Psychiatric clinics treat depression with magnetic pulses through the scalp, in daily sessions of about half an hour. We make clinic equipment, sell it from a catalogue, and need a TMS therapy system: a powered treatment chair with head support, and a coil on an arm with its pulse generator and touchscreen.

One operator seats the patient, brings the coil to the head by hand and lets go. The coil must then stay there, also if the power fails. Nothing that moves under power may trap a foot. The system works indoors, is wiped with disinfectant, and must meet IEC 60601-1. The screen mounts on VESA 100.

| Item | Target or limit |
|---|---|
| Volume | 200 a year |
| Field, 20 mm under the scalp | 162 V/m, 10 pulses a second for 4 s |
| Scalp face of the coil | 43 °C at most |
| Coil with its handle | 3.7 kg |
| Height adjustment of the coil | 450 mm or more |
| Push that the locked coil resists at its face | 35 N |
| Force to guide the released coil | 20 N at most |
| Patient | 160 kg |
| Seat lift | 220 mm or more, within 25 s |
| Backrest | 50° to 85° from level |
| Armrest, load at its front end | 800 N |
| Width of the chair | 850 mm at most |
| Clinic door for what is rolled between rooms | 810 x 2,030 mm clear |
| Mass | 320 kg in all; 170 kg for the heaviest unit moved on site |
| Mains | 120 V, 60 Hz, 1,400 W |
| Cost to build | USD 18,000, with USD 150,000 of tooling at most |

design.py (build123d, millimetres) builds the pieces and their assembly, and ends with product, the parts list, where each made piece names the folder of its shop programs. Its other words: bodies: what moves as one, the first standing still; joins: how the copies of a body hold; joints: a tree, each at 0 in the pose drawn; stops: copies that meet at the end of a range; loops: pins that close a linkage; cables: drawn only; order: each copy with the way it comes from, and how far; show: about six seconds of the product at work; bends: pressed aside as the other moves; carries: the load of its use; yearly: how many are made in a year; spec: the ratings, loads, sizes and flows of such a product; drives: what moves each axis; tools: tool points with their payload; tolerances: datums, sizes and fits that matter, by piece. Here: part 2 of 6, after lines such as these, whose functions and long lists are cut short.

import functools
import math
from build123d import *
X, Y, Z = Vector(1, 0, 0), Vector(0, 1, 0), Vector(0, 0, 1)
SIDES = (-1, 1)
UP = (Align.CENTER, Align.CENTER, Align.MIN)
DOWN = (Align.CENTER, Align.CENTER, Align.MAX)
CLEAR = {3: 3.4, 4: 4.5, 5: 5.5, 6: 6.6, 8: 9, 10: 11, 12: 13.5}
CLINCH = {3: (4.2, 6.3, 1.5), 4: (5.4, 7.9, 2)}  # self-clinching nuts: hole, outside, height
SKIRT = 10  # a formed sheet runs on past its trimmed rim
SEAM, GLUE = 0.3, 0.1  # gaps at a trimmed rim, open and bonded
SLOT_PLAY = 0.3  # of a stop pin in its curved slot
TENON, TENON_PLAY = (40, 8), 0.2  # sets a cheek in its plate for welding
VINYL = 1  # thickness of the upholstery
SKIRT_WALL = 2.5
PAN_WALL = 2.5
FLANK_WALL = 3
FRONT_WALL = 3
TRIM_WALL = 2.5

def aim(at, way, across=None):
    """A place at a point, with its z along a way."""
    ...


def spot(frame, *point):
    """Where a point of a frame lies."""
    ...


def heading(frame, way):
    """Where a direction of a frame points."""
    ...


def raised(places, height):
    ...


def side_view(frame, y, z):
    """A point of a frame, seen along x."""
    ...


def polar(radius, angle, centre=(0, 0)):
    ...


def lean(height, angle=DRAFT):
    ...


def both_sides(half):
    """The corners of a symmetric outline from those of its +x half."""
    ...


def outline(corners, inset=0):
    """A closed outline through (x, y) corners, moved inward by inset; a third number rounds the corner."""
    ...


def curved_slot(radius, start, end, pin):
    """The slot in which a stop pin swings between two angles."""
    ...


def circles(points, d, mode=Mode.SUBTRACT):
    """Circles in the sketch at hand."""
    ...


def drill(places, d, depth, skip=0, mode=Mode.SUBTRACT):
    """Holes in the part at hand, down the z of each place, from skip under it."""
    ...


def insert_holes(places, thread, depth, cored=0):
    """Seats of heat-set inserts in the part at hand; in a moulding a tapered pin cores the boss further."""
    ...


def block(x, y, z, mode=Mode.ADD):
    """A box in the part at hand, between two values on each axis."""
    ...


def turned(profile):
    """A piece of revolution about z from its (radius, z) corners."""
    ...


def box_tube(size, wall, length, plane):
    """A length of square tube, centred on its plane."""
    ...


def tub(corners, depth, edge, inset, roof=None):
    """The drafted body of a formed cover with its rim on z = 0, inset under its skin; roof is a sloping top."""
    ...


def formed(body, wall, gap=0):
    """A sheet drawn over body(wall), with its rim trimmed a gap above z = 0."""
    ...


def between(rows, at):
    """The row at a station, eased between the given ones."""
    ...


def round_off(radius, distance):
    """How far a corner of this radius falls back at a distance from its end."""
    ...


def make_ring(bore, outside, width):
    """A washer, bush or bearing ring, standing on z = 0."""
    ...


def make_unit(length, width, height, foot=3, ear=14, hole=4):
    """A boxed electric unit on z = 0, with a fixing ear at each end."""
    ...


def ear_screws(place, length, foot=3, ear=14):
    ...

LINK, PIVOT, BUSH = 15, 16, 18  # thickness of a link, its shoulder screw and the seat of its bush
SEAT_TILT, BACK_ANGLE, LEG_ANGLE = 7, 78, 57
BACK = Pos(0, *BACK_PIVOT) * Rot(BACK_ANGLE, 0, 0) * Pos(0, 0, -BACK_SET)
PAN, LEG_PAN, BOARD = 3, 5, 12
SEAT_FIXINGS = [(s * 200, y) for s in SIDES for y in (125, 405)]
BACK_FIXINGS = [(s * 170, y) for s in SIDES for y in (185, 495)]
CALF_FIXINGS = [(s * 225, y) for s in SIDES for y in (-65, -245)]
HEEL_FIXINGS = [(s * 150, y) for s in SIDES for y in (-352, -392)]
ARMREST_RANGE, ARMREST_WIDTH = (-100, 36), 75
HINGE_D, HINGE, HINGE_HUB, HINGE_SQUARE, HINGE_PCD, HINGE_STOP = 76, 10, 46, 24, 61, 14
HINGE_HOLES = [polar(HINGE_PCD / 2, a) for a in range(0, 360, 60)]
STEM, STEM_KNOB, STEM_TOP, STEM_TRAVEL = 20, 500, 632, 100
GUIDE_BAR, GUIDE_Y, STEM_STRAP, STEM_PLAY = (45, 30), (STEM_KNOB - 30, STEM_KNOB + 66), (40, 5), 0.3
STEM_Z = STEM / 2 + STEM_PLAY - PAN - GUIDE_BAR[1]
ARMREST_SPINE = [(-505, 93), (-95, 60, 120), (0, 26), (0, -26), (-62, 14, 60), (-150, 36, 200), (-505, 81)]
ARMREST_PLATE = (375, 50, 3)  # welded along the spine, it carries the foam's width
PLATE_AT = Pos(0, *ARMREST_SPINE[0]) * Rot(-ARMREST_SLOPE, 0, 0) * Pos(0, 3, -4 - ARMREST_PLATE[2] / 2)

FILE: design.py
def make_armrest_hinge():
    """The toothed ring; it is screwed to the face z = 0. Teeth and pawls are left out."""
    swing = (ARMREST_RANGE[1] - ARMREST_RANGE[0]) / 2
    with BuildPart() as ring:
        Cylinder(HINGE_D / 2, HINGE, align=UP)
        drill([Pos(0, 0, HINGE)], HINGE_HUB + 0.1, HINGE - 3)
        drill([Pos(*p, HINGE) for p in HINGE_HOLES], CLEAR[6], HINGE)
        drill([Pos(*p, HINGE) for p in HINGE_HOLES], 11, 6.5)
        with BuildSketch():
            add(curved_slot(HINGE_STOP, -swing, swing, 8))
        extrude(amount=3, mode=Mode.SUBTRACT)
    return ring.part


def make_armrest_hinge_hub(side):
    """The hub with the pawls, and the square that carries the spine."""
    top = HINGE + LINK - 0.5
    with BuildPart() as hub:
        drill([Pos(0, 0, HINGE + 0.5)], HINGE_HUB, HINGE - 2.55, mode=Mode.ADD)
        drill([Pos(*polar(HINGE_STOP, -side * sum(ARMREST_RANGE) / 2), HINGE)], 8, HINGE - 0.3, mode=Mode.ADD)
        with BuildSketch(Plane.XY.offset(HINGE)):
            RectangleRounded(HINGE_SQUARE, HINGE_SQUARE, 3)
        extrude(amount=top - HINGE)
        drill([Pos(0, 0, top)], 8, 17)
    return hub.part


def spine_outline():
    with BuildSketch() as sketch:
        add(outline(ARMREST_SPINE))
        Circle(32)
    return sketch.sketch


def make_armrest_spine():
    with BuildPart() as spine:
        with BuildSketch(Plane.YZ):
            add(spine_outline())
            RectangleRounded(HINGE_SQUARE + TENON_PLAY, HINGE_SQUARE + TENON_PLAY, 2.5, mode=Mode.SUBTRACT)
        extrude(amount=LINK / 2, both=True)
    return spine.part


def make_armrest_plate():
    """Its edge x = 0 lies on the spine."""
    length, width, thickness = ARMREST_PLATE
    with BuildPart() as plate:
        with BuildSketch():
            add(outline([(0, 0), (width, 0, 35), (width, length, 10), (0, length)]))
        extrude(amount=thickness / 2, both=True)
    return plate.part


@functools.cache
def armrest_body():
    with BuildPart() as pad:
        with BuildSketch(Plane.YZ):
            add(outline([(-535, 103, 12), (-90, 70, 130), (38, 28, 36), (38, -38, 34), (-24, -38, 30), (-66, 3, 60), (-150, 26, 200), (-535, 73, 12)]))
        extrude(amount=ARMREST_WIDTH, taper=1)
        fillet(pad.faces().sort_by(Axis.X)[-1].edges(), 9)
        with BuildSketch(Plane.XY.offset(-50)):
            add(outline([(-1, -540), (ARMREST_WIDTH + 0.5, -540, 60), (ARMREST_WIDTH + 0.5, 50), (-1, 50)]))
        extrude(amount=200, mode=Mode.INTERSECT)
    return pad.part


@functools.cache
def make_left_armrest():
    """Moulded self-skinning foam; its inner face is x = 0 and takes the spine with its plate."""
    with BuildPart() as pad:
        add(armrest_body())
        with BuildSketch(Plane.YZ):
            add(spine_outline())
        extrude(amount=LINK, mode=Mode.SUBTRACT)
        drill([aim((0, 0, 0), -X)], 38, LINK + 12)  # room for the hinge's screw
        add(make_armrest_plate().moved(Pos(LINK, 0, 0) * PLATE_AT), mode=Mode.SUBTRACT)
    return pad.part


def make_right_armrest():
    return mirror(make_left_armrest(), Plane.YZ)


# ---------------------------------------------------------------- cushions
# rows: (station, half width, half width of the middle field, its height, height of the bolster)
# ends: (radius over the top, radius in plan); seams: lines of stitching over the middle field; noses: the ends that the seams along y run over
SEAT_PAD = dict(rows=[(6, 297, 236, 70, 76), (170, 299, 222, 70, 90), (400, 298, 200, 70, 92), (540, 295, 200, 70, 88)], ends=((46, 30), (66, 36)),
                seams=[[(s * 72, 56), (s * 72, 330)] for s in SIDES] + [[(-185, 345), (185, 345)]], noses=(0,))
BACK_PAD = dict(rows=[(60, 298, 132, 62, 100), (150, 298, 142, 62, 104), (245, 290, 172, 62, 102), (350, 283, 134, 62, 94), (500, 270, 124, 62, 84), (603, 262, 112, 62, 72)], ends=((12, 20), (34, 120)),
                seams=[[(-124, 352), (124, 352)], [(-114, 478), (114, 478)]], mitre=((62, 0), (130, 85)))
CALF_PAD = dict(rows=[(-302, 284, 210, 60, 68), (20, 304, 232, 60, 68)], ends=((16, 16), (30, 34)),
                seams=[[(s * 71, -282), (s * 71, -18)] for s in SIDES] + [[(s * 80, y), (s * 204, y)] for s in SIDES for y in (-88, -200)], noses=(0, -1))
HEEL_PAD = dict(rows=[(-445, 268, 196, 60, 66), (-308, 281, 208, 60, 66)], ends=((30, 40), (16, 16)),
                seams=[[(-66, -329), (0, -395), (66, -329)]])
HEAD_PAD = dict(rows=[(0, 76, 8, 94, 94), (45, 76, 8, 96, 96), (125, 73, 8, 70, 70), (198, 70, 8, 54, 54)], ends=((24, 20), (26, 46)), hollow=(128, 36, 52, 42))
PAD_BOARDS = {
    "seat": (both_sides([(255, 45, 30), (255, 470, 30)]), SEAT_FIXINGS),
    "back": (both_sides([(250, 115, 30), (220, 550, 100)]), BACK_FIXINGS),
    "calf": (both_sides([(252, -280, 20), (270, -12, 20)]), CALF_FIXINGS),
    "heel": (both_sides([(232, -420, 20), (245, -326, 20)]), HEEL_FIXINGS),
}
BOXING = 1.5  # the side band stands out under the seam that joins it to the top
PADS = {"seat": SEAT_PAD, "back": BACK_PAD, "calf": CALF_PAD, "heel": HEEL_PAD, "head": HEAD_PAD}


def pad_section(y, half, field, middle, bolster, squash, inset, welt):
    """Across a cushion: a flat field, a seam on each side of it, the bolsters, and the seams of the side bands."""
    half, middle, bolster, edge = half - inset - BOXING, middle - inset, bolster - inset, min(26, 0.55 * (half - field)) - inset
    crown = [(field + 0.3 * (half - edge - field), middle + 0.55 * (bolster - middle)), (field + 0.65 * (half - edge - field), middle + 0.93 * (bolster - middle))]
    corner = [polar(edge, a, (half - edge, bolster - edge)) for a in (90, 60, 30, 0)]
    halves = [[Vector(s * x, y, z * squash) for x, z in [(field - 5, middle), (field, middle - welt), *crown, *corner, (half + BOXING, bolster - edge - BOXING), (half + BOXING, 0)]] for s in SIDES]
    edges = [Edge.make_line(halves[0][0], halves[1][0]), Edge.make_line(halves[0][-1], halves[1][-1])]
    for p in halves:
        edges += [Edge.make_line(p[0], p[1]), Edge.make_spline(p[1:5]), Edge.make_spline(p[4:8]), Edge.make_line(p[7], p[8]), Edge.make_line(p[8], p[9])]
    return Wire([edges[0], *edges[7:], edges[1], *edges[6:1:-1]])


@functools.cache
def pad_body(name, inset):
    """A cushion with its underside on z = 0, inset under its skin."""
    pad = PADS[name]
    rows, (first, last) = pad["rows"], pad["ends"]
    start, end = rows[0][0] + inset, rows[-1][0] - inset

    def section(y):
        half, field, middle, bolster = between(rows, y)
        drop, narrow = (round_off(first[k] - inset, y - start) + round_off(last[k] - inset, end - y) for k in (0, 1))
        return pad_section(y, half - narrow, field, middle, bolster, 1 - drop / (bolster - inset), inset, 3 if "seams" in pad else 0.2)

    def nose(x, k, foot):
        """A seam's way from the flat field round the first or last end of the cushion."""
        radius, way, (_, _, middle, bolster) = pad["ends"][k][0], -1 - 2 * k, between(rows, (rows[k][0] + foot.Y) / 2)
        high = radius * middle / bolster
        turns = [math.radians(a) for a in range(0, 76, 15)]
        points = [Vector(x, rows[k][0] - way * (radius - (radius + 0.6) * math.sin(t)), middle - high + (high + 0.6) * math.cos(t)) for t in turns]
        return [Edge.make_line(foot, points[0]), Edge.make_spline(points, [way * Y, Vector(0, way * radius * math.cos(turns[-1]), -high * math.sin(turns[-1]))])]

    near, far = max(first) - inset, max(last) - inset
    bend = [1 - math.cos(k * math.pi / 16) for k in range(9)]
    runs = [[start + near * b for b in bend], [start + near + (end - far - start - near) * k / 12 for k in range(13)], [end - far * b for b in bend[::-1]]]
    with BuildPart() as body:
        for run in runs:
            add(Solid.make_loft([section(y) for y in run]))
        for seam in pad.get("seams", ()):
            points = [Vector(*p, rows[0][3] + 0.6) for p in seam]
            line = Edge.make_line(*points) if len(points) == 2 else Edge.make_three_point_arc(*points)
            points[0], points[-1] = line @ 0 - line % 0 * inset / 2, line @ 1 + line % 1 * inset / 2
            with BuildLine() as path:
                Line(*points) if len(points) == 2 else ThreePointArc(*points)
                for k in pad.get("noses", ()) if seam[0][0] == seam[-1][0] else ():
                    add(nose(seam[0][0], k, points[k]))
            with BuildSketch(Plane(path.wire() @ 0, z_dir=path.wire() % 0)):
                Circle(2.6 + inset)
            sweep(path=path.wire(), mode=Mode.SUBTRACT)
        if "mitre" in pad:
            (y0, z0), (y1, z1) = pad["mitre"]
            split(bisect_by=Plane((0, y0, z0), z_dir=(0, z1 - z0, y0 - y1)).offset(inset), keep=Keep.TOP)
        if "hollow" in pad:
            y, wide, long, floor = pad["hollow"]
            for z, grow in ((floor - inset, -8), (100, 8)):
                with BuildSketch(Plane.XY.offset(z)):
                    with Locations((0, y)):
                        Ellipse(wide + grow + inset, long + grow + inset)
            loft(mode=Mode.SUBTRACT)
    return body.part


def upholstery(name):
    """Vinyl drawn over the foam; its hem is stapled under the board."""
    with BuildPart() as cover:
        add(pad_body(name, 0))
        add(pad_body(name, VINYL), mode=Mode.SUBTRACT)
    return cover.part


def foam(name):
    with BuildPart() as cushion:
        add(pad_body(name, VINYL))
        if name in PAD_BOARDS:
            with BuildSketch():
                add(outline(PAD_BOARDS[name][0]))
            extrude(amount=BOARD, mode=Mode.SUBTRACT)
    return cushion.part


def pad_board(name):
    corners, fixings = PAD_BOARDS[name]
    with BuildPart() as board:
        with BuildSketch():
            add(outline(corners))
            circles(fixings, 3.5)
        extrude(amount=BOARD)
    return board.part


def make_seat_upholstery():
    return upholstery("seat")


def make_seat_foam():
    return foam("seat")


def make_seat_board():
    return pad_board("seat")


def make_back_upholstery():
    return upholstery("back")


def make_back_foam():
    return foam("back")


def make_back_board():
    return pad_board("back")


def make_calf_upholstery():
    return upholstery("calf")


def make_calf_foam():
    return foam("calf")


def make_calf_board():
    return pad_board("calf")


def make_heel_upholstery():
    return upholstery("heel")


def make_heel_foam():
    return foam("heel")


def make_heel_board():
    return pad_board("heel")


def make_head_upholstery():
    return upholstery("head")


def make_head_foam():
    return foam("head")


# ---------------------------------------------------------------- head support
HEAD = Pos(0, *side_view(BACK, STEM_TOP, STEM_Z))
HEAD_TILT, HEAD_STOP, EAR = 20, 20, 10
ROSETTE_D, ROSETTE, ROSETTE_PEG, PEG_D = 32, 3.5, 10, 4  # a pair of toothed discs between stem and ear; the knob's 1.9 kN shuts them against 60 N m
EAR_X = STEM / 2 + 2 * ROSETTE + EAR / 2
ROSETTES = [HEAD * aim((x, 0, 0), way, heading(BACK, Y)) for x, way in ((STEM / 2, X), (EAR_X - EAR / 2, -X))]
HEAD_FRONT, HEAD_REAR, HEAD_PLATE = -42, 40, 5
HEAD_HALF, HEAD_Z, ARCH_DEPTH, HOOD_HALF, HOOD_TOP, HOUSING_WALL = 72, (30, 220), 28, 41, 193, 2.5
HEAD_CUSHION = HEAD * Pos(0, HEAD_FRONT - HEAD_PLATE, HEAD_Z[0]) * Rot(90, 0, 0)
EAR_SCREWS = [aim((EAR_X, HEAD_FRONT - HEAD_PLATE, z), -Y) for z in (46, 76)]
HOUSING_SCREWS = [aim((x, HEAD_FRONT - HEAD_PLATE, z), -Y) for x, z in ((-60, 156), (60, 156), (0, 205))]
HEAD_LEVER, LEVER_ANGLE = 145, -15
OBLIQUE_Z, OBLIQUE_RANGE, POST_WIDTH, POST, POST_TOP = 140, 60, 30, 8, 284
SCALE_RADIUS, SCALE_STEP = 68, 10  # the oblique scale runs over the post's whole swing
OBLIQUE_PIVOT, CLAMP_Z = aim((0, 0, OBLIQUE_Z), Y, X), (258, 300)
BOSS_SCREWS = [aim((s * 11, HEAD_FRONT - HEAD_PLATE, OBLIQUE_Z), -Y) for s in SIDES]
GUIDE = HEAD * Pos(0, POST / 2, CLAMP_Z[1])
GUIDE_RANGE, GUIDE_STOP, GUIDE_HUB, GUIDE_PIN = (-170, 10), 20, 28, 6
BAR = Pos(22, 0, 16) * Rot(0, 15, 0)
BAR_SIZE, BAR_LENGTH, INDEX_LENGTH, INDEX_TRAVEL = (14, 26), 192, 20, 150
INDEX, BAR_END = BAR * Pos(BAR_LENGTH - INDEX_LENGTH, 0, 0), BAR * aim((BAR_LENGTH, 0, 0), X)
PAD_PIVOT, PAD_ARM, PAD_REACH, PAD_RANGE, PAD_STOP = (-95, 0, 40), 14, (-52, -180), (-170, 10), 15
INDEX_BOSS = aim((INDEX_LENGTH / 2, BAR_SIZE[0] / 2 + 8, 0), Y)
PAD_HUB = Pos(*PAD_PIVOT)


def make_stem_guide():
    with BuildPart() as guide:
        block((-GUIDE_BAR[0] / 2, GUIDE_BAR[0] / 2), GUIDE_Y, (-PAN - GUIDE_BAR[1], -PAN))
        block((-(STEM + STEM_PLAY) / 2, (STEM + STEM_PLAY) / 2), GUIDE_Y, (STEM_Z - STEM, STEM_Z + STEM / 2), Mode.SUBTRACT)
        drill([Pos(0, STEM_KNOB, 0)], 8, 20)
    return guide.part


def make_stem_strap():
    """Closes the guide's upper end, where the head's push bears."""
    length, thickness = STEM_STRAP
    with BuildPart() as strap:
        with BuildSketch(Plane.XY.offset(-PAN - GUIDE_BAR[1])):
            with Locations((0, GUIDE_Y[1] - length / 2)):
                RectangleRounded(GUIDE_BAR[0] - 6, length, 3)
        extrude(amount=-thickness)
    return strap.part


def make_rosette():
    """Its back bears on z = 0, and two pegs keep it from turning; the teeth are left out."""
    with BuildPart() as rosette:
        add(make_ring(8.2, ROSETTE_D, ROSETTE))
        drill([Pos(s * ROSETTE_PEG, 0, 0) for s in SIDES], PEG_D, 5, mode=Mode.ADD)
    return rosette.part


def make_head_stem():
    with BuildPart() as stem:
        block((-STEM / 2, STEM / 2), (STEM_KNOB - STEM_TRAVEL - 16, STEM_TOP + 16), (STEM_Z - STEM / 2, STEM_Z + STEM / 2))
        with BuildSketch():
            with Locations((0, STEM_KNOB - STEM_TRAVEL / 2)):
                SlotCenterToCenter(STEM_TRAVEL, 8 + SLOT_PLAY, rotation=90)
        extrude(amount=-50, mode=Mode.SUBTRACT)
        drill([aim((STEM / 2, STEM_TOP, STEM_Z), X)], 8, STEM)
        drill([aim((STEM / 2, STEM_TOP - HEAD_STOP, STEM_Z), X)], 5, STEM)
        drill([aim((STEM / 2, STEM_TOP + s * ROSETTE_PEG, STEM_Z), X) for s in SIDES], PEG_D + 0.1, 7)
    return stem.part


def make_head_ear():
    stop = BACK_ANGLE + 180
    with BuildPart() as ear:
        with BuildSketch(Plane.YZ):
            add(outline([(HEAD_FRONT, 88), (HEAD_FRONT, 34), (-20, 14), (20, 14), (-8, 88)]))
            Circle(27)
            with Locations(Rot(0, 0, LEVER_ANGLE)):  # lever, in one with the ear
                add(outline([(0, -7), (HEAD_LEVER, -3, 2.5), (HEAD_LEVER, 3, 2.5), (0, 7)]))
            circles([(0, 0)], 8.2)
            circles([polar(s * ROSETTE_PEG, BACK_ANGLE) for s in SIDES], PEG_D + 0.1)
            add(curved_slot(HEAD_STOP, stop - HEAD_TILT, stop + HEAD_TILT, 5), mode=Mode.SUBTRACT)
        extrude(amount=EAR / 2, both=True)
        drill([Pos(-EAR_X, 0, 0) * p for p in EAR_SCREWS], 5, 21)
    return ear.part


def head_arch(inset):
    return outline(both_sides([(HEAD_HALF, HEAD_Z[0], 12), (HEAD_HALF, HEAD_Z[1], HEAD_HALF - 4)]), inset)


def make_head_plate():
    with BuildPart() as plate:
        with BuildSketch(Plane.XZ.offset(-HEAD_FRONT)):
            add(head_arch(1))
        extrude(amount=HEAD_PLATE)
        with Locations(*EAR_SCREWS, *BOSS_SCREWS, *HOUSING_SCREWS):
            CounterSinkHole(CLEAR[5] / 2, 5.6, counter_sink_angle=90)
    return plate.part


def housing_body(inset):
    """An arch behind the cushion, and a lower hood over the oblique guide's pivot."""
    rim = Plane.XZ.offset(-HEAD_FRONT)
    with BuildPart() as body:
        with BuildSketch(rim):
            add(outline(both_sides([(HEAD_HALF - 0.5, HEAD_Z[0] + 0.5, 11.5), (HEAD_HALF - 0.5, 100, 20), (HOOD_HALF, HOOD_TOP, HOOD_HALF + 4)]), inset))
        extrude(amount=HEAD_REAR - HEAD_FRONT - inset, dir=Y, taper=2)
        fillet(body.faces().sort_by(Axis.Y)[-1].edges(), 8 - inset)
        with BuildSketch(rim):
            add(head_arch(inset))
        extrude(amount=ARCH_DEPTH - inset, dir=Y, taper=2)
    return body.part


def guide_slot():
    """The oblique post swings in this fan; its ends are the stops."""
    edge = polar(POST_WIDTH / 2 + 0.1, -OBLIQUE_RANGE)
    with BuildPart() as slot:
        with BuildSketch(Plane.XZ.offset(10)):
            with Locations((0, OBLIQUE_Z)):
                add(outline(both_sides([polar(25, 90 - OBLIQUE_RANGE, edge), polar(70, 90 - OBLIQUE_RANGE, edge), (76, 130)])))
        extrude(amount=-30)
        with BuildSketch(Plane.YZ):
            add(outline([(-0.5, OBLIQUE_Z - 5), (POST + 0.5, OBLIQUE_Z - 5), (POST + 3.5, OBLIQUE_Z + 135), (-3.5, OBLIQUE_Z + 135)]))
        extrude(amount=80, both=True, mode=Mode.INTERSECT)
    return slot.part


def make_head_housing():
    rim, roof = Plane.XZ.offset(-HEAD_FRONT), HEAD_FRONT + ARCH_DEPTH
    with BuildPart() as housing:
        add(housing_body(0))
        add(housing_body(HOUSING_WALL), mode=Mode.SUBTRACT)
        with Locations(*raised(HOUSING_SCREWS, -HEAD_PLATE)):
            Cone(5.8, 5.2, ARCH_DEPTH - 1, align=DOWN)
        insert_holes(raised(HOUSING_SCREWS, -HEAD_PLATE), 5, 8, ARCH_DEPTH - HOUSING_WALL - 8)
        drill([aim((0, HEAD_REAR, OBLIQUE_Z), Y)], 20, HOUSING_WALL)
        add(guide_slot(), mode=Mode.SUBTRACT)
        with BuildSketch(Plane.XZ.offset(-roof)):  # scale
            with Locations((0, OBLIQUE_Z)):
                with PolarLocations(SCALE_RADIUS, 2 * OBLIQUE_RANGE // SCALE_STEP + 1, 90 - OBLIQUE_RANGE, 2 * OBLIQUE_RANGE, endpoint=True):
                    Rectangle(10, 1.2)
        extrude(amount=0.5, mode=Mode.SUBTRACT)
        with BuildSketch(rim):  # notch for the ear
            with Locations((EAR_X, HEAD_Z[0] + 2)):
                Rectangle(EAR + 8, 16)
        extrude(amount=20 - HEAD_FRONT, dir=Y, taper=3, mode=Mode.SUBTRACT)
    return housing.part


def make_mid_plane_mark():
    with BuildPart() as mark:
        with Locations((0, HEAD_FRONT + 12, HEAD_Z[1] - 2)):
            Cone(7, 4, 18, align=UP)
        block((-3, 3), (HEAD_FRONT - 14, HEAD_FRONT + 17), (HEAD_Z[1] + 15, HEAD_Z[1] + 19))
        add(housing_body(0), mode=Mode.SUBTRACT)
    return mark.part


def make_oblique_boss():
    """Stands on the head plate, and carries the oblique post on z = 0."""
    with BuildPart() as boss:
        add(turned([(0, 0), (17.5, 0), (18, -0.5), (18, HEAD_FRONT), (0, HEAD_FRONT)]))
        drill([Pos()], 8, 25)
        drill([OBLIQUE_PIVOT.inverse() * p for p in BOSS_SCREWS], 5, 20)
    return boss.part


def make_oblique_post():
    with BuildPart() as post:
        with BuildSketch(Plane.XZ):
            add(outline(both_sides([(POST_WIDTH / 2, OBLIQUE_Z - 15, 12), (POST_WIDTH / 2, POST_TOP, 2)])))
            circles([(0, OBLIQUE_Z)], 8.2)
            circles([(0, CLAMP_Z[0] + 8)], 5)
        extrude(amount=-POST)
    return post.part


CLAMP_SCREW = aim((0, POST / 2 + 12, CLAMP_Z[0] + 8), Y)


def make_guide_clamp():
    with BuildPart() as clamp:
        with BuildSketch(Plane.XY.offset(CLAMP_Z[0])):
            with Locations((0, POST / 2)):
                RectangleRounded(56, 24, 8)
        extrude(amount=POST_TOP + 2 - CLAMP_Z[0])
        with BuildSketch(Plane.XY.offset(POST_TOP)):
            with Locations((0, POST / 2)):
                RectangleRounded(60, 46, 20)
        extrude(amount=CLAMP_Z[1] - POST_TOP)
        fillet(clamp.edges().group_by(Axis.Z)[-1], 3)
        block((-POST_WIDTH / 2 - 0.2, POST_WIDTH / 2 + 0.2), (-0.2, POST + 0.2), (CLAMP_Z[0], POST_TOP), Mode.SUBTRACT)
        drill([CLAMP_SCREW], CLEAR[5], 24)
        insert_holes([Pos(0, POST / 2, CLAMP_Z[1])], 6, 17)
        drill([Pos(GUIDE_STOP, POST / 2, CLAMP_Z[1])], GUIDE_PIN + 2 * GLUE, 14)
    return clamp.part


def make_guide_bar():
    wide, high = BAR_SIZE
    with BuildPart() as bar:
        Cylinder(27, GUIDE_HUB, align=UP)
        fillet(bar.edges().sort_by(Axis.Z)[-1], 8)
        with BuildSketch(Plane(BAR * Pos(-6, 0, 0) * Rot(0, 90, 0))):
            RectangleRounded(high, wide, 4)
        extrude(amount=BAR_LENGTH + 6)
        with BuildSketch(Plane(BAR * Rot(0, 90, 0))):  # shoulder that stops the index
            RectangleRounded(high + 1, wide + 6, 4)
        extrude(amount=BAR_LENGTH - INDEX_LENGTH - INDEX_TRAVEL)
        with BuildSketch(Plane.XZ):  # neck to the pad arm's pivot
            add(outline([(-15, 2), (-15, 24), (-60, 22, 20), (-84, 46), (PAD_PIVOT[0], 46), (PAD_PIVOT[0], 18, 6), (-70, 4, 20)]))
        extrude(amount=9, both=True)
        drill([aim(PAD_PIVOT, -X)], 2 * (PAD_STOP + GUIDE_PIN), 20, mode=Mode.ADD)
        insert_holes([aim(PAD_PIVOT, -X)], 6, 17)
        drill([PAD_HUB * aim((0, 0, PAD_STOP), -X)], GUIDE_PIN + 2 * GLUE, 14)
        drill([Pos(0, 0, GUIDE_HUB)], 6.3, GUIDE_HUB)
        with BuildSketch():
            add(curved_slot(GUIDE_STOP, -GUIDE_RANGE[1], -GUIDE_RANGE[0], GUIDE_PIN))
        extrude(amount=7, mode=Mode.SUBTRACT)
        with Locations(*[BAR * Pos(x, -wide / 2, 0) for x in range(30, 181, 10)]):  # scale
            Box(1, 1, 12, mode=Mode.SUBTRACT)
        insert_holes([BAR_END], 6, 14)
        with BuildSketch(Plane(BAR * Pos(32, 0, 0) * Rot(0, 90, 0))):  # hollow, with a hole for the powder at each end
            RectangleRounded(high - 4, wide - 4, 2)
        extrude(amount=BAR_LENGTH - 50, mode=Mode.SUBTRACT)
        drill([BAR * aim((x, 0, -high / 2), -Z) for x in (38, BAR_LENGTH - 24)], 6, 3)
        with BuildSketch(Plane.XZ):
            add(outline([(-30, 0), (-30, 20, 3), (-60, 19, 6), (-70, 22, 3), (-70, 0)]))
        extrude(amount=6.5, both=True, mode=Mode.SUBTRACT)
    return bar.part


def make_coil_index():
    wide, high = BAR_SIZE
    with BuildPart() as index:
        with BuildSketch(Plane.YZ):
            RectangleRounded(wide + 6, high + 6, 6)
        extrude(amount=INDEX_LENGTH)
        with BuildSketch(Plane.XZ):  # the finger that the coil is set to
            add(outline([(0, -high / 2), (INDEX_LENGTH, -high / 2), (INDEX_LENGTH, -high / 2 - 7), (INDEX_LENGTH - 3, -high / 2 - 7)]))
        extrude(amount=4, both=True)
        drill([INDEX_BOSS], 12, 7, mode=Mode.ADD)
        with BuildSketch(Plane.YZ):
            RectangleRounded(wide + 0.5, high + 0.5, 4)
        extrude(amount=INDEX_LENGTH, mode=Mode.SUBTRACT)
        insert_holes([INDEX_BOSS], 4, 9)
    return index.part


def make_side_pad_arm():
    """Built about its pivot, with the face that bears on the guide at x = 0."""
    with BuildPart() as arm:
        with BuildSketch(Plane.YZ):
            SlotCenterPoint(Vector(PAD_REACH) / 2, PAD_REACH, 16)
            Circle(PAD_STOP + GUIDE_PIN)
            add(outline([(-7, 0), (7, 0), (12, 34, 3), (4, 34, 3)]))
            circles([(0, 0)], 6.3)
        extrude(amount=-PAD_ARM)
        drill([aim((0, *PAD_REACH), X)], 24, 34, mode=Mode.ADD)
        fillet(arm.edges().group_by(Axis.X)[0], 5)
        with BuildSketch(Plane.YZ):
            add(curved_slot(PAD_STOP, 90 - PAD_RANGE[1], 90 - PAD_RANGE[0], GUIDE_PIN))
        extrude(amount=-7, mode=Mode.SUBTRACT)
    return arm.part


def make_side_pad():
    with BuildPart() as pad:
        Cylinder(14, 10, align=UP)
    return pad.part


# ================================================================ CONSOLE
CONSOLE = Pos(15, 1410, 0) * Rot(0, 0, -3)

# ---------------------------------------------------------------- wheeled base and frame
WHEEL, TREAD, TRAIL, CASTOR_Z = 125, 30, 40, 155
CASTOR_AT = [(s * x, y) for x, y in ((272, -385), (290, 320)) for s in SIDES]
CASTORS = [Pos(*p, CASTOR_Z) * Rot(0, 0, turn) for p, turn in zip(CASTOR_AT, (15, 40, 90, 80))]
AXLE = aim((TRAIL, 0, WHEEL / 2 - CASTOR_Z), Y)
CHASSIS_Z, CHASSIS = 190, 10
CHASSIS_WINDOWS = [(0, 165, 140, 100), (0, -195, 120, 54), *[(s * 55, -35, 64, 122) for s in SIDES]]  # x, y, width and length; each lies under a unit that covers it
FLOOR_Z = CHASSIS_Z + CHASSIS
BALLAST, BALLAST_AT = (40, 380, 80), (151, -20)  # a steel bar under each side of the chassis, inside the belly pan
FRAME_TUBE, FRAME_WALL, POST_X, POST_Y, POST_CAP = 30, 4, 130, 290, 5
POST_FACE = POST_Y + FRAME_TUBE / 2
TRIM_SCREWS = [Pos(s * POST_X, y, z) for y, z in ((-POST_Y, 868), (POST_Y, 900)) for s in SIDES]
SKIRT_POSTS, SKIRT_POST = [Pos(s * 168, y, FLOOR_Z) for s in SIDES for y in (-170, 170)], 75
PAN_POSTS, PAN_POST = [aim((s * 120, y, CHASSIS_Z), -Z) for s in SIDES for y in (-205, 185)], 90
SKIRT_TOP = FLOOR_Z + SKIRT_POST + SKIRT_WALL
RAIL_DECK_Z, RAIL_DECK, RAIL_SEAT = 632, 10, 2  # the seats are milled after welding
RAIL_Z = RAIL_DECK_Z + RAIL_DECK - RAIL_SEAT
DECK_HOLES = [(s * 60, t * 250) for s in SIDES for t in SIDES]  # they hold the deck on the mill
RAIL_X, RAIL_LENGTH, RAIL_PITCH, RAIL_HOLES, CARRIAGE_Y, CARRIAGE_H = 115, 420, 60, 7, 72, 30
RAIL_SCREWS = [Pos(s * RAIL_X, (k - (RAIL_HOLES - 1) / 2) * RAIL_PITCH, RAIL_Z + 9) for s in SIDES for k in range(RAIL_HOLES)]
SLIDE_TRAVEL, SLIDE_AT, TABLE_HALF, TABLE = 200, -18, (140, 110), 15
BUFFER, BUFFER_H, BUFFER_TAB, BUFFER_Z = 25, 20, 8, CARRIAGE_H + TABLE / 2
BUFFERS = [aim((0, s * (SLIDE_TRAVEL / 2 + TABLE_HALF[1] + BUFFER_H), RAIL_Z + BUFFER_Z), -s * Y, s * X) for s in SIDES]
FRONT_POST, FRONT_POSTS = 30, [aim((s * 100, -POST_FACE, z), -Y) for s in SIDES for z in (398, 548)]
RAIL_SHEET, COVER_RAIL, COVER_RAIL_Z = 2, {-1: 480, 1: 540}, {-1: 525, 1: 550}  # front and rear; the rear ones close the gap beside the doors
COVER_RAIL_SCREW, DOOR, DOOR_FLANGE = 150, 1.5, 25
DOOR_SCREW_Z, SILL_SCREW_X, SILL_Z = [COVER_RAIL_Z[1] + 245 * k for k in (-1, 0, 1)], 20, (289, 812)  # each door is screwed to its post and to both sills
SILL, SILL_HEIGHT = 8, (8, 22)  # its thickness, and how far it reaches from its screws: toward the opening and away from it
SILLS = [Pos(0, POST_FACE + RAIL_SHEET, z) * Rot(0, 90 - 90 * s, 0) for s, z in zip(SIDES, SILL_Z)]


def make_castor_head():
    return turned([(0, 25), (6, 25), (6, 0), (25, 0), (25, -5), (6, -5), (6, -18), (9, -18), (9, -21), (0, -21)])


def make_castor_fork():
    hub = (TRAIL, WHEEL / 2 - CASTOR_Z)
    with BuildPart() as fork:
        with BuildSketch(Plane.XZ):
            add(outline([(-26, -5.1, 4), (70, -5.1, 30), (84, -42, 10), (66, -52, 20), (hub[0] + 20, hub[1] - 40, 18), (-26, -45, 40)]))
        extrude(amount=TREAD / 2 + 8, both=True)
        fillet(fork.faces().filter_by(Axis.Y).edges(), 3)
        with BuildSketch(Plane.XZ):
            circles([hub], WHEEL + 6, Mode.ADD)
        extrude(amount=TREAD / 2 + 2, both=True, mode=Mode.SUBTRACT)
        drill([AXLE], 8, TREAD + 18, -TREAD / 2 - 9, Mode.ADD)
        with BuildSketch(Plane.XZ):  # brake pedal
            add(outline([(62, -12), (104, -20, 3), (104, -27, 3), (70, -24)]))
        extrude(amount=14, both=True)
        drill([Pos()], 12.2, 18)
        drill([Pos()], 19, 12, 17.9)
    return fork.part


def make_castor_wheel():
    half = TREAD / 2
    return turned([(4.05, -half - 1.8), (16, -half - 1.8), (48, -half + 2), (48, half - 2), (16, half + 1.8), (4.05, half + 1.8)])


def make_castor_tyre():
    half = TREAD / 2
    return turned([(48, -half), (WHEEL / 2, -half, 10), (WHEEL / 2, half, 10), (48, half)])


def make_castor_boss():
    length = CHASSIS_Z - CASTOR_Z
    return turned([(6, 0), (17, 0), (18, 1), (18, length), (6, length)])


# The pulse circuit stands on the chassis under a steel case
CASE_HALF, CASE_FOOT, CASE_TOP, CASE_LENGTH, CASE_SHEET = 126, 150, 400, 520, 2
CASE_SCREWS = [Pos(s * 139, y, FLOOR_Z + CASE_SHEET) for s in SIDES for y in (-240, 240)]
UNITS = {  # place, length, width, height
    "transformer": (Pos(0, 165, FLOOR_Z), 130, 170, 150),
    "capacitor": (Pos(-55, -35, FLOOR_Z), 150, 90, 130),
    "thyristor": (Pos(55, -35, FLOOR_Z), 150, 90, 130),
    "charger": (Pos(0, -195, FLOOR_Z) * Rot(0, 0, 90), 150, 80, 60),
    "computer": (Pos(0, 120, CASE_TOP), 200, 190, 55),
    "supply": (Pos(-52, -120, CASE_TOP), 160, 95, 40),
    "isolator": (Pos(-55, -238, CASE_TOP) * Rot(0, 0, 90), 60, 34, 22),
}
UNIT_SCREWS = {name: ear_screws(place, length) for name, (place, length, *_) in UNITS.items()}
FLOOR_SCREWS = [p for name in ("transformer", "capacitor", "thyristor", "charger") for p in UNIT_SCREWS[name]]
SHELF_SCREWS = UNIT_SCREWS["computer"] + UNIT_SCREWS["supply"] + UNIT_SCREWS["isolator"]
# Contactors and protector stand on a bridge over the charger. All of the pulse circuit is wired from above before the case goes on, and no lead holds the case down.
BRIDGE_HALF, BRIDGE_FOOT, BRIDGE_TOP, BRIDGE_Y = 100, 120, 275, (-260, -126)
BRIDGE_SCREWS = [Pos(s * 112, y, FLOOR_Z + CASE_SHEET) for s in SIDES for y in (-205, -145)]
CONTACTOR, PROTECTOR, POLE_X, POLE_Z = (70, 44, 76), (100, 40, 30), 11, 66
CONTACTORS, PROTECTOR_AT = [Pos(s * 66, -208, BRIDGE_TOP) for s in SIDES], Pos(0, -193, BRIDGE_TOP)
CONTACTOR_SCREWS = [screw for place in CONTACTORS for screw in ear_screws(place, CONTACTOR[0])] + ear_screws(PROTECTOR_AT, PROTECTOR[0])
TERMINAL, TERMINAL_Y, BUSBAR = 16, 45, 3
BUSBAR_AT = Pos(0, -35 + TERMINAL_Y, FLOOR_Z + 130 + TERMINAL)
BUSBAR_SCREWS = [BUSBAR_AT * Pos(s * 55, 0, BUSBAR) for s in SIDES]
LUG = 2
CABLE_LUGS = [BUSBAR_AT * Pos(s * 55, -2 * TERMINAL_Y, 0) for s in SIDES]
EARTH_STUDS = [Pos(x, 290, FLOOR_Z) * Rot(0, 0, 180 * (x <= 0)) for x in (0, -60, 60)]  # for the inlet and the two doors
EARTH_LUG, EARTH_WIRE, LOCK_WASHER, STUD_FOOT = 1.7, (16, 0, 2.5), 1.2, 1
BRAKE_BOARD_SIZE, BRAKE_BOARD_HOLES, BOARD_POST, PCB = (80, 170), [(s * 35, t * 80) for s in SIDES for t in SIDES], 10, 1.6
BRAKE_PORTS = {"supply": (-30, 2), "control": (-30, 54), "slide": (30, -3), "swivel": (30, 19), "pitch": (30, 41), "tip": (30, 63), "fan 1": (-12, 76), "fan 2": (6, 76),
               "stop": (-22, -75), "release": (-7, -75), "contactor 1": (7, -75), "contactor 2": (21, -75), "status": (31, -60)}
BRAKE_BOARD = Pos(55, -130, CASE_TOP + BOARD_POST)
BOARD_POSTS = [BRAKE_BOARD * Pos(*p, -BOARD_POST) for p in BRAKE_BOARD_HOLES]


def make_chassis():
    (fx, fy), (rx, ry) = CASTOR_AT[1], CASTOR_AT[3]
    with BuildPart() as chassis:
        with BuildSketch(Plane.XY.offset(CHASSIS_Z)):
            add(outline(both_sides([(120, -330, 40), (fx + 2, fy - 26, 18), (fx + 26, fy - 2, 18), (186, -280, 60), (186, 250, 40), (rx + 22, ry - 14, 18), (rx + 12, ry + 20, 18), (130, 325, 60)])))
            for x, y, wide, long in CHASSIS_WINDOWS:
                with Locations((x, y)):
                    RectangleRounded(wide, long, 15, mode=Mode.SUBTRACT)
        extrude(amount=CHASSIS)
        drill([Pos(p.position.X, p.position.Y, FLOOR_Z) for p in (*SKIRT_POSTS, *PAN_POSTS, *CASE_SCREWS, *BRIDGE_SCREWS, *EARTH_STUDS)], 5, CHASSIS)
        drill(FLOOR_SCREWS, 4, 20)
    return chassis.part


def make_ballast_bar():
    """It hangs under z = 0, welded to the chassis."""
    with BuildPart() as bar:
        Box(*BALLAST, align=DOWN)
    return bar.part


def frame_post(end, heights):
    top = TRIM_SCREWS[end + 1].position.Z - TRIM_WALL - POST_CAP
    with BuildPart() as post:
        add(box_tube(FRAME_TUBE, FRAME_WALL, top - FLOOR_Z, Plane.XY.offset((top + FLOOR_Z) / 2)))
        drill([aim((0, end * FRAME_TUBE / 2, z), end * Y) for z in (*heights, *[COVER_RAIL_Z[end] + s * COVER_RAIL_SCREW for s in SIDES])], 4, FRAME_WALL + 1)
    return post.part


def make_front_post():
    return frame_post(-1, [])


def make_rear_post():
    return frame_post(1, DOOR_SCREW_Z)


def make_door_sill():
    """It is welded between the rear posts; the doors bear on y = 0."""
    half = POST_X - FRAME_TUBE / 2
    with BuildPart() as sill:
        block((-half, half), (-SILL, 0), (-SILL_HEIGHT[0], SILL_HEIGHT[1]))
        drill([aim((s * SILL_SCREW_X, 0, 0), Y) for s in SIDES], 4, SILL)
    return sill.part


def make_post_cap():
    with BuildPart() as cap:
        with BuildSketch():
            RectangleRounded(FRAME_TUBE - 2, FRAME_TUBE - 2, 4)
            circles([(0, 0)], 5)
        extrude(amount=-POST_CAP)
    return cap.part


def make_rail_deck():
    inner, edge = POST_X - FRAME_TUBE / 2, POST_Y - FRAME_TUBE / 2
    with BuildPart() as deck:
        with BuildSketch(Plane.XY.offset(RAIL_DECK_Z)):
            add(outline(both_sides([(inner, -POST_FACE + 4), (inner, -edge), (inner + FRAME_TUBE, -edge, 4), (inner + FRAME_TUBE, edge, 4), (inner, edge), (inner, POST_FACE - 4)])))
            RectangleRounded(186, 376, 50, mode=Mode.SUBTRACT)
            with Locations((0, POST_FACE)):  # way for the doors' flanges
                RectangleRounded(16, 2 * DOOR_FLANGE + 6, 5, mode=Mode.SUBTRACT)
            circles(DECK_HOLES, CLEAR[6])
        extrude(amount=RAIL_DECK)
        with BuildSketch(Plane.XY.offset(RAIL_Z)):  # each rail is pushed against its seat's inner shoulder
            with Locations(*[(s * (RAIL_X + 3), 0) for s in SIDES]):
                RectangleRounded(26, RAIL_LENGTH + 20, 9)
        extrude(amount=RAIL_SEAT, mode=Mode.SUBTRACT)
        drill(RAIL_SCREWS, 5, 20)
    return deck.part


def make_buffer_tab():
    """It stands on the rail deck, with its buffer on z = 0."""
    with BuildPart() as tab:
        with BuildSketch():
            add(outline(both_sides([(30, RAIL_SEAT - BUFFER_Z), (18, 15, 10)])))
            Circle(3, mode=Mode.SUBTRACT)
        extrude(amount=-BUFFER_TAB)
    return tab.part


def make_front_plate():
    with BuildPart() as plate:
        with BuildSketch(Plane.XZ.offset(POST_FACE - POST_CAP)):
            with Locations((0, 473)):
                Rectangle(2 * POST_X - FRAME_TUBE, 190)
                RectangleRounded(176, 130, 12, mode=Mode.SUBTRACT)
        extrude(amount=POST_CAP)
        drill(FRONT_POSTS, 5, POST_CAP)
    return plate.part


def hat(half, foot, top):
    """The section of a sheet folded to a hat, with its feet on y = 0."""
    t = CASE_SHEET
    return outline(both_sides([(half, top, 2 * t), (half, t, t), (foot, t), (foot, 0), (half - t, 0, 2 * t), (half - t, top - t, t)]))


def make_power_case():
    with BuildPart() as case:
        with BuildSketch(Plane((0, 0, FLOOR_Z), x_dir=(1, 0, 0), z_dir=(0, -1, 0))):
            add(hat(CASE_HALF, CASE_FOOT, CASE_TOP - FLOOR_Z))
        extrude(amount=CASE_LENGTH / 2, both=True)
        drill(CASE_SCREWS, CLEAR[5], CASE_SHEET)
        drill(SHELF_SCREWS, CLINCH[4][0], 8)
        drill(BOARD_POSTS, CLINCH[3][0], CASE_SHEET)
    return case.part


def make_contactor_bridge():
    with BuildPart() as bridge:
        with BuildSketch(Plane((0, BRIDGE_Y[1], FLOOR_Z), x_dir=(1, 0, 0), z_dir=(0, -1, 0))):
            add(hat(BRIDGE_HALF, BRIDGE_FOOT, BRIDGE_TOP - FLOOR_Z))
        extrude(amount=BRIDGE_Y[1] - BRIDGE_Y[0])
        drill(BRIDGE_SCREWS, CLEAR[5], CASE_SHEET)
        drill(CONTACTOR_SCREWS, CLINCH[4][0], 8)
    return bridge.part

def make_contactor():
    """The leads enter its four terminals from both ends; their screws look up."""
    length, _, height = CONTACTOR
    with BuildPart() as contactor:
        add(make_unit(*CONTACTOR))
        drill([aim((s * POLE_X, t * length / 2, POLE_Z), t * Y) for s in SIDES for t in SIDES], 11, 6)
        drill([Pos(s * POLE_X, t * (length / 2 - 13), height) for s in SIDES for t in SIDES], 10, 3)
    return contactor.part


def make_terminal_unit(name, fins=False):
    length, width, height = UNITS[name][1:]
    with BuildPart() as unit:
        add(make_unit(length, width, height))
        if fins:
            with Locations((0, 0, 40)):
                with GridLocations(10, 1, 8, 1):
                    Box(6, length, 66, mode=Mode.SUBTRACT)
        terminals = [Pos(0, s * TERMINAL_Y, height + TERMINAL) for s in SIDES]
        drill(terminals, 24, TERMINAL, mode=Mode.ADD)
        drill(terminals, 8, TERMINAL)
    return unit.part


def make_busbar():
    with BuildPart() as bar:
        with BuildSketch():
            RectangleRounded(140, 30, 6)
            circles([(s * 55, 0) for s in SIDES], CLEAR[8])
        extrude(amount=BUSBAR)
    return bar.part


def make_cable_lug():
    with BuildPart() as lug:
        with BuildSketch():
            with Locations((0, -8)):
                SlotCenterToCenter(16, 18, rotation=90)
            Circle(4.2, mode=Mode.SUBTRACT)
        extrude(amount=LUG)
        drill([aim((0, -16, 7), Y)], 12, 20, mode=Mode.ADD)
    return lug.part


def make_earth_lug():
    with BuildPart() as lug:
        with BuildSketch():
            Circle(4.25)
            Rectangle(10, 4, align=(Align.MIN, Align.CENTER))
            Circle(2.65, mode=Mode.SUBTRACT)
        extrude(amount=EARTH_LUG)
        drill([aim(EARTH_WIRE, X)], 4.8, 7, mode=Mode.ADD)
    return lug.part


def make_earth_stud():
    """Welded to a door before it is coated; the lug lies on its bare foot."""
    return turned([(0, 0), (4, 0), (4, STUD_FOOT), (2.5, STUD_FOOT), (2.5, 12), (0, 12)])


def circuit_board(size, holes, hole):
    with BuildPart() as board:
        with BuildSketch():
            Rectangle(*size)
            circles(holes, hole)
        extrude(amount=PCB)
    return board.part


def make_brake_board():
    return circuit_board(BRAKE_BOARD_SIZE, BRAKE_BOARD_HOLES, 3.2)


# ---------------------------------------------------------------- covers of the console
SKIRT_RIM = 148
SKIRT_COVER = Pos(0, 0, SKIRT_RIM)
SKIRT_ROWS = [  # round the +x half: the edge of the flat top, the shoulder, the foot of the skirt
    ((0, -350), (0, -368, 260), (0, -385, 198)), ((70, -350), (80, -370, 258), (90, -388, 194)), ((125, -350), (165, -384, 244), (172, -404, 178)),
    ((160, -348), (230, -415, 212), (228, -427, 164)), ((182, -340), (282, -419, 205), (286, -431, 160)), ((193, -323), (307, -392, 207), (318, -396, 160)),
    ((196, -293), (295, -343, 224), (309, -343, 169)), ((196, -228), (258, -250, 261), (278, -250, 190)), ((196, -100), (250, -110, 270), (270, -110, 198)),
    ((196, 50), (250, 50, 270), (272, 50, 192)), ((196, 185), (266, 195, 264), (290, 200, 175)), ((196, 278), (310, 286, 247), (327, 283, 162)),
    ((192, 322), (312, 341, 243), (330, 349, 159)), ((170, 338), (262, 359, 250), (272, 374, 163)), ((100, 340), (130, 353, 267), (138, 369, 185)), ((0, 340), (0, 352, 270), (0, 367, 196)),
]
LIP, BLEND = 11, 5.5


def skirt_bands(inset):
    """Bands inset under the skin, from the flat top to the lip: a blend has three rings of points, a straight band two."""
    half = [[Vector(*a, SKIRT_TOP), Vector(b), Vector(c)] for a, b, c in SKIRT_ROWS]
    ribs = [[p - Z * SKIRT_RIM for p in rib] for rib in half + [[Vector(-p.X, p.Y, p.Z) for p in rib] for rib in half[-2:0:-1]]]
    profiles = []
    for k, (top, shoulder, foot) in enumerate(ribs):
        along = [b - a for a, b in zip(ribs[k - 1], ribs[(k + 1) % len(ribs)])]
        steps = [along[0].cross(Z), shoulder - top, foot - shoulder, along[2].cross(Z).normalized() * LIP - Z * LIP / 2]
        points = []
        for corner, way, before, after in zip((top, shoulder, foot), along, steps, steps[1:]):
            a, b = (step.cross(way).normalized() for step in (before, after))
            points += [corner - before.normalized() * BLEND - a * inset, corner - (a + b) * (inset / (1 + a.dot(b))), corner + after.normalized() * BLEND - b * inset]
        profiles.append([*points, foot + steps[3] - Z * inset / b.Z])
    rings = [list(ring) for ring in zip(*profiles)]
    return [rings[first:last] for k in (0, 3, 6) for first, last in ((k, k + 3), (k + 2, k + 4))]


def banded_body(bands):
    """A body whose skin is a row of bands, smooth all round; its first and last rings are flat."""
    def spans(points):
        ring = [points[-1], *points, *points[:2]]
        return [[b, b + (c - a) / 6, c - (d - b) / 6, c] for a, b, c, d in zip(ring, ring[1:], ring[2:], ring[3:])]

    ends = [Face(Wire([Edge.make_bezier(*span) for span in spans(ring)])) for ring in (bands[0][0], bands[-1][-1])]
    return Solid(Shell([*ends, *[Face.make_bezier_surface(list(net)) for band in bands for net in zip(*map(spans, band))]]))


def make_base_skirt():
    outer, inner = skirt_bands(0), [band[::-1] for band in skirt_bands(SKIRT_WALL)[::-1]]
    with BuildPart() as skirt:
        add(banded_body([*outer, [outer[-1][-1], inner[0][0]], *inner]))
        with BuildSketch(Plane.XY.offset(SKIRT_TOP - SKIRT_RIM + 1)):
            RectangleRounded(304, 2 * POST_FACE + 14, 12)
            circles([(p.position.X, p.position.Y) for p in SKIRT_POSTS], CLEAR[5], Mode.ADD)
        extrude(amount=-8, mode=Mode.SUBTRACT)
    return skirt.part


BELLY = aim((0, 0, CHASSIS_Z), -Z, -X)
# The pan's flange closes the gap between chassis and skirt, and keeps hands from the pulse circuit, the mains leads and the fans
PAN_ROOT, BOSS_WAY = 5, 26  # the radius at the flange's root, and how far the flange keeps from each castor's axis


def pan_flange():
    (fx, fy), (rx, ry), way = CASTOR_AT[1], CASTOR_AT[3], BOSS_WAY
    front = [(130, -382, 150), (fx - way, -415, 3), (fx - way, fy + way, 20), (300, fy + way, 3), (267, -265, 200)]
    rear = [(267, 65, 500), (277, 212, 150), (318, ry - way, 3), (rx - way, ry - way, 20), (rx - way, ry + way, 20), (312, ry + way, 3), (282, 361, 20)]
    return outline(both_sides(front + rear))


def belly_body(inset):
    """The tub on a flat sheet, from which the flange is trimmed."""
    flange = pan_flange().bounding_box()
    with BuildPart() as body:
        add(tub(both_sides([(184, -305, 80), (184, 268, 90)]), PAN_POST + PAN_WALL, 20, inset))
        block((flange.min.X - SKIRT, flange.max.X + SKIRT), (flange.min.Y - SKIRT, flange.max.Y + SKIRT), (-SKIRT - 1, SEAM + PAN_WALL - inset))
        fillet(body.faces().filter_by(Plane.XY).sort_by(Axis.Z)[-2].inner_wires()[0].edges(), PAN_ROOT + inset)
    return body.part


def make_belly_pan():
    with BuildPart() as pan:
        add(formed(belly_body, PAN_WALL, SEAM))
        with BuildSketch():
            add(pan_flange())
        extrude(amount=2 * PAN_POST, mode=Mode.INTERSECT)
        drill([BELLY.inverse() * p * Pos(0, 0, PAN_POST + 5) for p in PAN_POSTS], CLEAR[5], 8)
    return pan.part


CABINET_HALF, FLANK_DEPTH = 190, 40
FLANKS = [aim((s * (CABINET_HALF - FLANK_DEPTH), 0, 0), s * X, s * Y) for s in SIDES]
STRIPE = [(-360, 779), (0, 832), (360, 862)]  # the flank's upper edge
HORN, HORN_SCREWS = 15, [(248, 752), (248, 808), (290, 762), (290, 808)]
HORN_SLEEVE = 12  # steel sleeves pass the flank, so that horn and rail are clamped metal to metal
HANDLE, HANDLE_AT = 30, (455, 945)


def flank_body(inset):
    return tub([(-333, 240, 30), (-341, 560, 4000), (-337, 900, 30), (335, 900, 30), (326, 480, 4000), (335, 240, 30)], FLANK_DEPTH, 22, inset)


def flank_outline():
    with BuildSketch() as sketch:
        with BuildLine():
            ThreePointArc(*STRIPE)
            Polyline(STRIPE[2], (STRIPE[2][0], SKIRT_TOP + 1), (STRIPE[0][0], SKIRT_TOP + 1), STRIPE[0])
        make_face()
    return sketch.sketch


@functools.cache
def make_left_flank():
    with BuildPart() as flank:
        add(formed(flank_body, FLANK_WALL))
        extrude(flank_outline(), amount=FLANK_DEPTH + 1, both=True, mode=Mode.INTERSECT)
        drill([Pos(*p, FLANK_DEPTH) for p in HORN_SCREWS], HORN_SLEEVE + 0.5, 6, -1)
    return flank.part


def make_right_flank():
    return mirror(make_left_flank(), Plane.YZ)


COVER_RAILS = {end: [Pos(0, 0, COVER_RAIL_Z[end]) * Rot(0, 0, 90 - 90 * end) * Rot(0, 90 - 90 * s * end, 0) for s in SIDES] for end in SIDES}


def cover_rail(end):
    """An angle that is bonded inside a flank and screwed to a post."""
    t, x, y = RAIL_SHEET, CABINET_HALF - FLANK_WALL, POST_FACE + RAIL_SHEET
    with BuildPart() as rail:
        with BuildSketch():
            add(outline([(POST_X - 12, y - t), (POST_X - 12, y), (x, y, 2 * t), (x, y - 70), (x - t, y - 70), (x - t, y - t, t)]))
        extrude(amount=COVER_RAIL[end] / 2, both=True)
        drill([aim((POST_X, y, s * COVER_RAIL_SCREW), Y) for s in SIDES], 5, t)
        if end > 0:
            drill([aim((POST_X, y, z - COVER_RAIL_Z[end]), Y) for z in DOOR_SCREW_Z], 5, t)
            drill([aim((x, hy, s * (hz - COVER_RAIL_Z[end])), X) for s in SIDES for hy, hz in HORN_SCREWS], CLEAR[6], t)
    return rail.part


def make_cover_rail():
    return cover_rail(-1)


def make_rear_cover_rail():
    return cover_rail(1)


@functools.cache
def make_left_horn():
    with BuildPart() as horn:
        with BuildSketch(Plane.YZ):
            add(outline([(188, 735, 50), (315, 735, 120), (425, 850, 250), (490, 960, 19), (440, 975, 19), (385, 885, 130), (325, 845, 90), (188, 838, 50)]))
        extrude(amount=HORN)
        fillet(horn.faces().sort_by(Axis.X)[-1].edges(), 6)
        drill([aim((0, *p), -X) for p in HORN_SCREWS], 6, 11)
        drill([aim((HORN, *HANDLE_AT), X)], CLEAR[8], HORN)
        drill([aim((HORN, *HANDLE_AT), X)], 14, 8)
    return horn.part


def make_right_horn():
    return mirror(make_left_horn(), Plane.YZ)


def make_handle_bar():
    with BuildPart() as bar:
        Cylinder(HANDLE / 2, 2 * CABINET_HALF, rotation=(0, 90, 0))
        drill([aim((s * CABINET_HALF, 0, 0), s * X) for s in SIDES], 8, 24)
    return bar.part


FRONT_DEPTH, PANEL, PANEL_SLOPE = 30, 3, 30  # the socket panel lies flush in a recess with sloping sides
PANEL_CORNERS, PANEL_STACK = both_sides([(122, 391, 8), (122, 556, 8)]), FRONT_WALL + PANEL
FRONT_FACE = aim((0, -POST_FACE - FRONT_POST - PANEL_STACK, 0), -Y, X)
FRONT_COVER = FRONT_FACE * Pos(0, 0, -FRONT_DEPTH)
SOCKET_BLOCKS = [FRONT_FACE * Pos(s * 76, 460, 0) for s in SIDES]
SOCKET, GATE_LAND = Pos(0, 6, 24) * Rot(-20, 0, 0), 1.5
BLOCK_BOSSES = [aim((s * 26, -32, 0), -Z) for s in SIDES]
BLOCK_SCREWS = [place * boss * Pos(0, 0, PANEL_STACK) for place in SOCKET_BLOCKS for boss in BLOCK_BOSSES]
SIGNAL_SOCKET = FRONT_FACE * Pos(45, 530, 0)


def front_body(inset):
    with BuildPart() as body:
        add(tub(both_sides([(148, SKIRT_TOP + 1, 18), (148, 771, 18)]), FRONT_DEPTH, 14, inset))
        with Locations((0, 0, FRONT_DEPTH - 8)):
            add(tub(both_sides([(34, 572, 32), (34, 680, 32)]), 24, 15, inset))
        for rise in (0, PANEL + 0.5):
            with BuildSketch(Plane.XY.offset(FRONT_DEPTH - PANEL - inset + rise)):
                add(outline(PANEL_CORNERS, -SEAM - lean(inset, PANEL_SLOPE / 2) - lean(rise, 90 - PANEL_SLOPE)))
        loft(ruled=True, mode=Mode.SUBTRACT)
    return body.part


def panel_holes(frame):
    """Through the panel and the cover behind it, in the part at hand."""
    for places, d in ((raised(FRONT_POSTS, FRONT_POST) + BLOCK_SCREWS, CLEAR[5]), ([SIGNAL_SOCKET], 16), ([place * Pos(0, -2, 0) for place in SOCKET_BLOCKS], 36)):
        drill([frame.inverse() * p for p in places], d, 2 * PANEL_STACK + 2, -PANEL_STACK - 1)


def make_front_cover():
    with BuildPart() as cover:
        add(formed(front_body, FRONT_WALL))
        with BuildSketch(Plane.XY.offset(FRONT_DEPTH + 1)):
            with Locations((0, 338)):
                with GridLocations(128, 8, 2, 11):
                    SlotOverall(118, 4.2)
        extrude(amount=-6, mode=Mode.SUBTRACT)
        panel_holes(FRONT_COVER)
    return cover.part


def make_socket_panel():
    with BuildPart() as panel:
        with BuildSketch():
            add(outline(PANEL_CORNERS))
        extrude(amount=-PANEL)
        panel_holes(FRONT_FACE)
    return panel.part


def socket_body(inset):
    with BuildPart() as body:
        with BuildSketch(Plane.XY.offset(GATE_LAND)) as foot:
            RectangleRounded(84 - 2 * inset, 96 - 2 * inset, 10 - inset)
        extrude(amount=50, taper=6)
        extrude(foot.sketch, amount=-GATE_LAND)
        split(bisect_by=Plane(SOCKET).offset(-inset), keep=Keep.BOTTOM)
    return body.part


def make_socket_block():
    with BuildPart() as boss:
        add(socket_body(0))
        add(socket_body(3), mode=Mode.SUBTRACT)
        with Locations(*BLOCK_BOSSES):
            Cone(5.6, 5, 40, align=DOWN)
        split(bisect_by=Plane(SOCKET), keep=Keep.BOTTOM)
        insert_holes(BLOCK_BOSSES, 5, 8, 26.5)
        with Locations(spot(SOCKET, 0, 0, -1.5)):
            Cone(15.2, 15.8, 18, mode=Mode.SUBTRACT)
    return boss.part


def make_pulse_socket():
    return turned([(0, -14), (15, -14), (15, 0), (24, 0), (24, 5), (16, 5), (16, 16), (12, 16), (12, 2), (0, 2)])


def make_cord_grip():
    return turned([(4, -12), (8, -12), (8, 0), (11, 0), (11, 5), (9, 5), (9, 20, 4), (4, 20)])


def make_mains_plug():
    """Lies on the floor; its cord comes in at the origin, from +y."""
    with BuildPart() as plug:
        block((-14, 14), (-40, 0), (-12, 12))
        fillet(plug.edges().filter_by(Axis.Y), 6)
        for s in SIDES:  # NEMA 5-15
            block((s * 5.6, s * 7.1), (-56, -40), (0, 6.4))
        drill([aim((0, -40, -8.7), Y)], 4.8, 20, mode=Mode.ADD)
    return plug.part


def make_nut(thread, height, wall=2.5):
    with BuildPart() as nut:
        with BuildSketch():
            RegularPolygon(thread / 2 + wall, 6, major_radius=False)
            Circle(thread / 2, mode=Mode.SUBTRACT)
        extrude(amount=height)
    return nut.part


def make_pulse_plug():
    return turned([(0, 3), (12, 3), (12, 16), (21, 16), (21, 38, 4), (15, 42), (15, 46), (0, 46)])


def make_socket_cap():
    """Closes the spare socket; it has no interlock pin."""
    return turned([(0, 4), (12, 4), (12, 16), (19, 16), (19, 26, 4), (0, 26)])


def make_boot():
    """Bend relief of the coil cable; it stands on z = 0."""
    return turned([(7, 0), (16, 0), (15, 30), (10, 56), (7, 56)])


def make_signal_socket():
    return turned([(0, -14), (8, -14), (8, 0), (11, 0), (11, 3), (7, 3), (7, 22, 2), (0, 22)])


HOOD_CROWN, HOOD_RADIUS, SLOT_HALF = (0, 120, 922), 2200, 25
SLOT_LENGTH = SLIDE_TRAVEL + 45  # between the centres of its ends; it leaves 25 for a finger at the spindle
TRIM = Pos(0, -330, 772) * Rot(5, 0, 0)
TOP = Pos(0, -330, 840) * Rot(3.2, 0, 0)
TOP_OVERHANG = 6


def hood(side, roof, edge):
    """The crowned top of the cabinet, inset at its sides and under its roof."""
    with BuildPart() as body:
        for z, half, front, rear in ((740, 185.5, -331, 337), (940, 175, -324, 306)):
            with BuildSketch(Plane.XY.offset(z)):
                add(outline(both_sides([(half, front, 24), (half, rear, 24)]), side))
        loft()
        with Locations(Vector(HOOD_CROWN) - Z * HOOD_RADIUS):
            Sphere(HOOD_RADIUS - roof, rotation=(90, 90, 0), mode=Mode.INTERSECT)
        fillet(body.faces().sort_by(Axis.Z)[-1].edges(), edge)
    return body.part
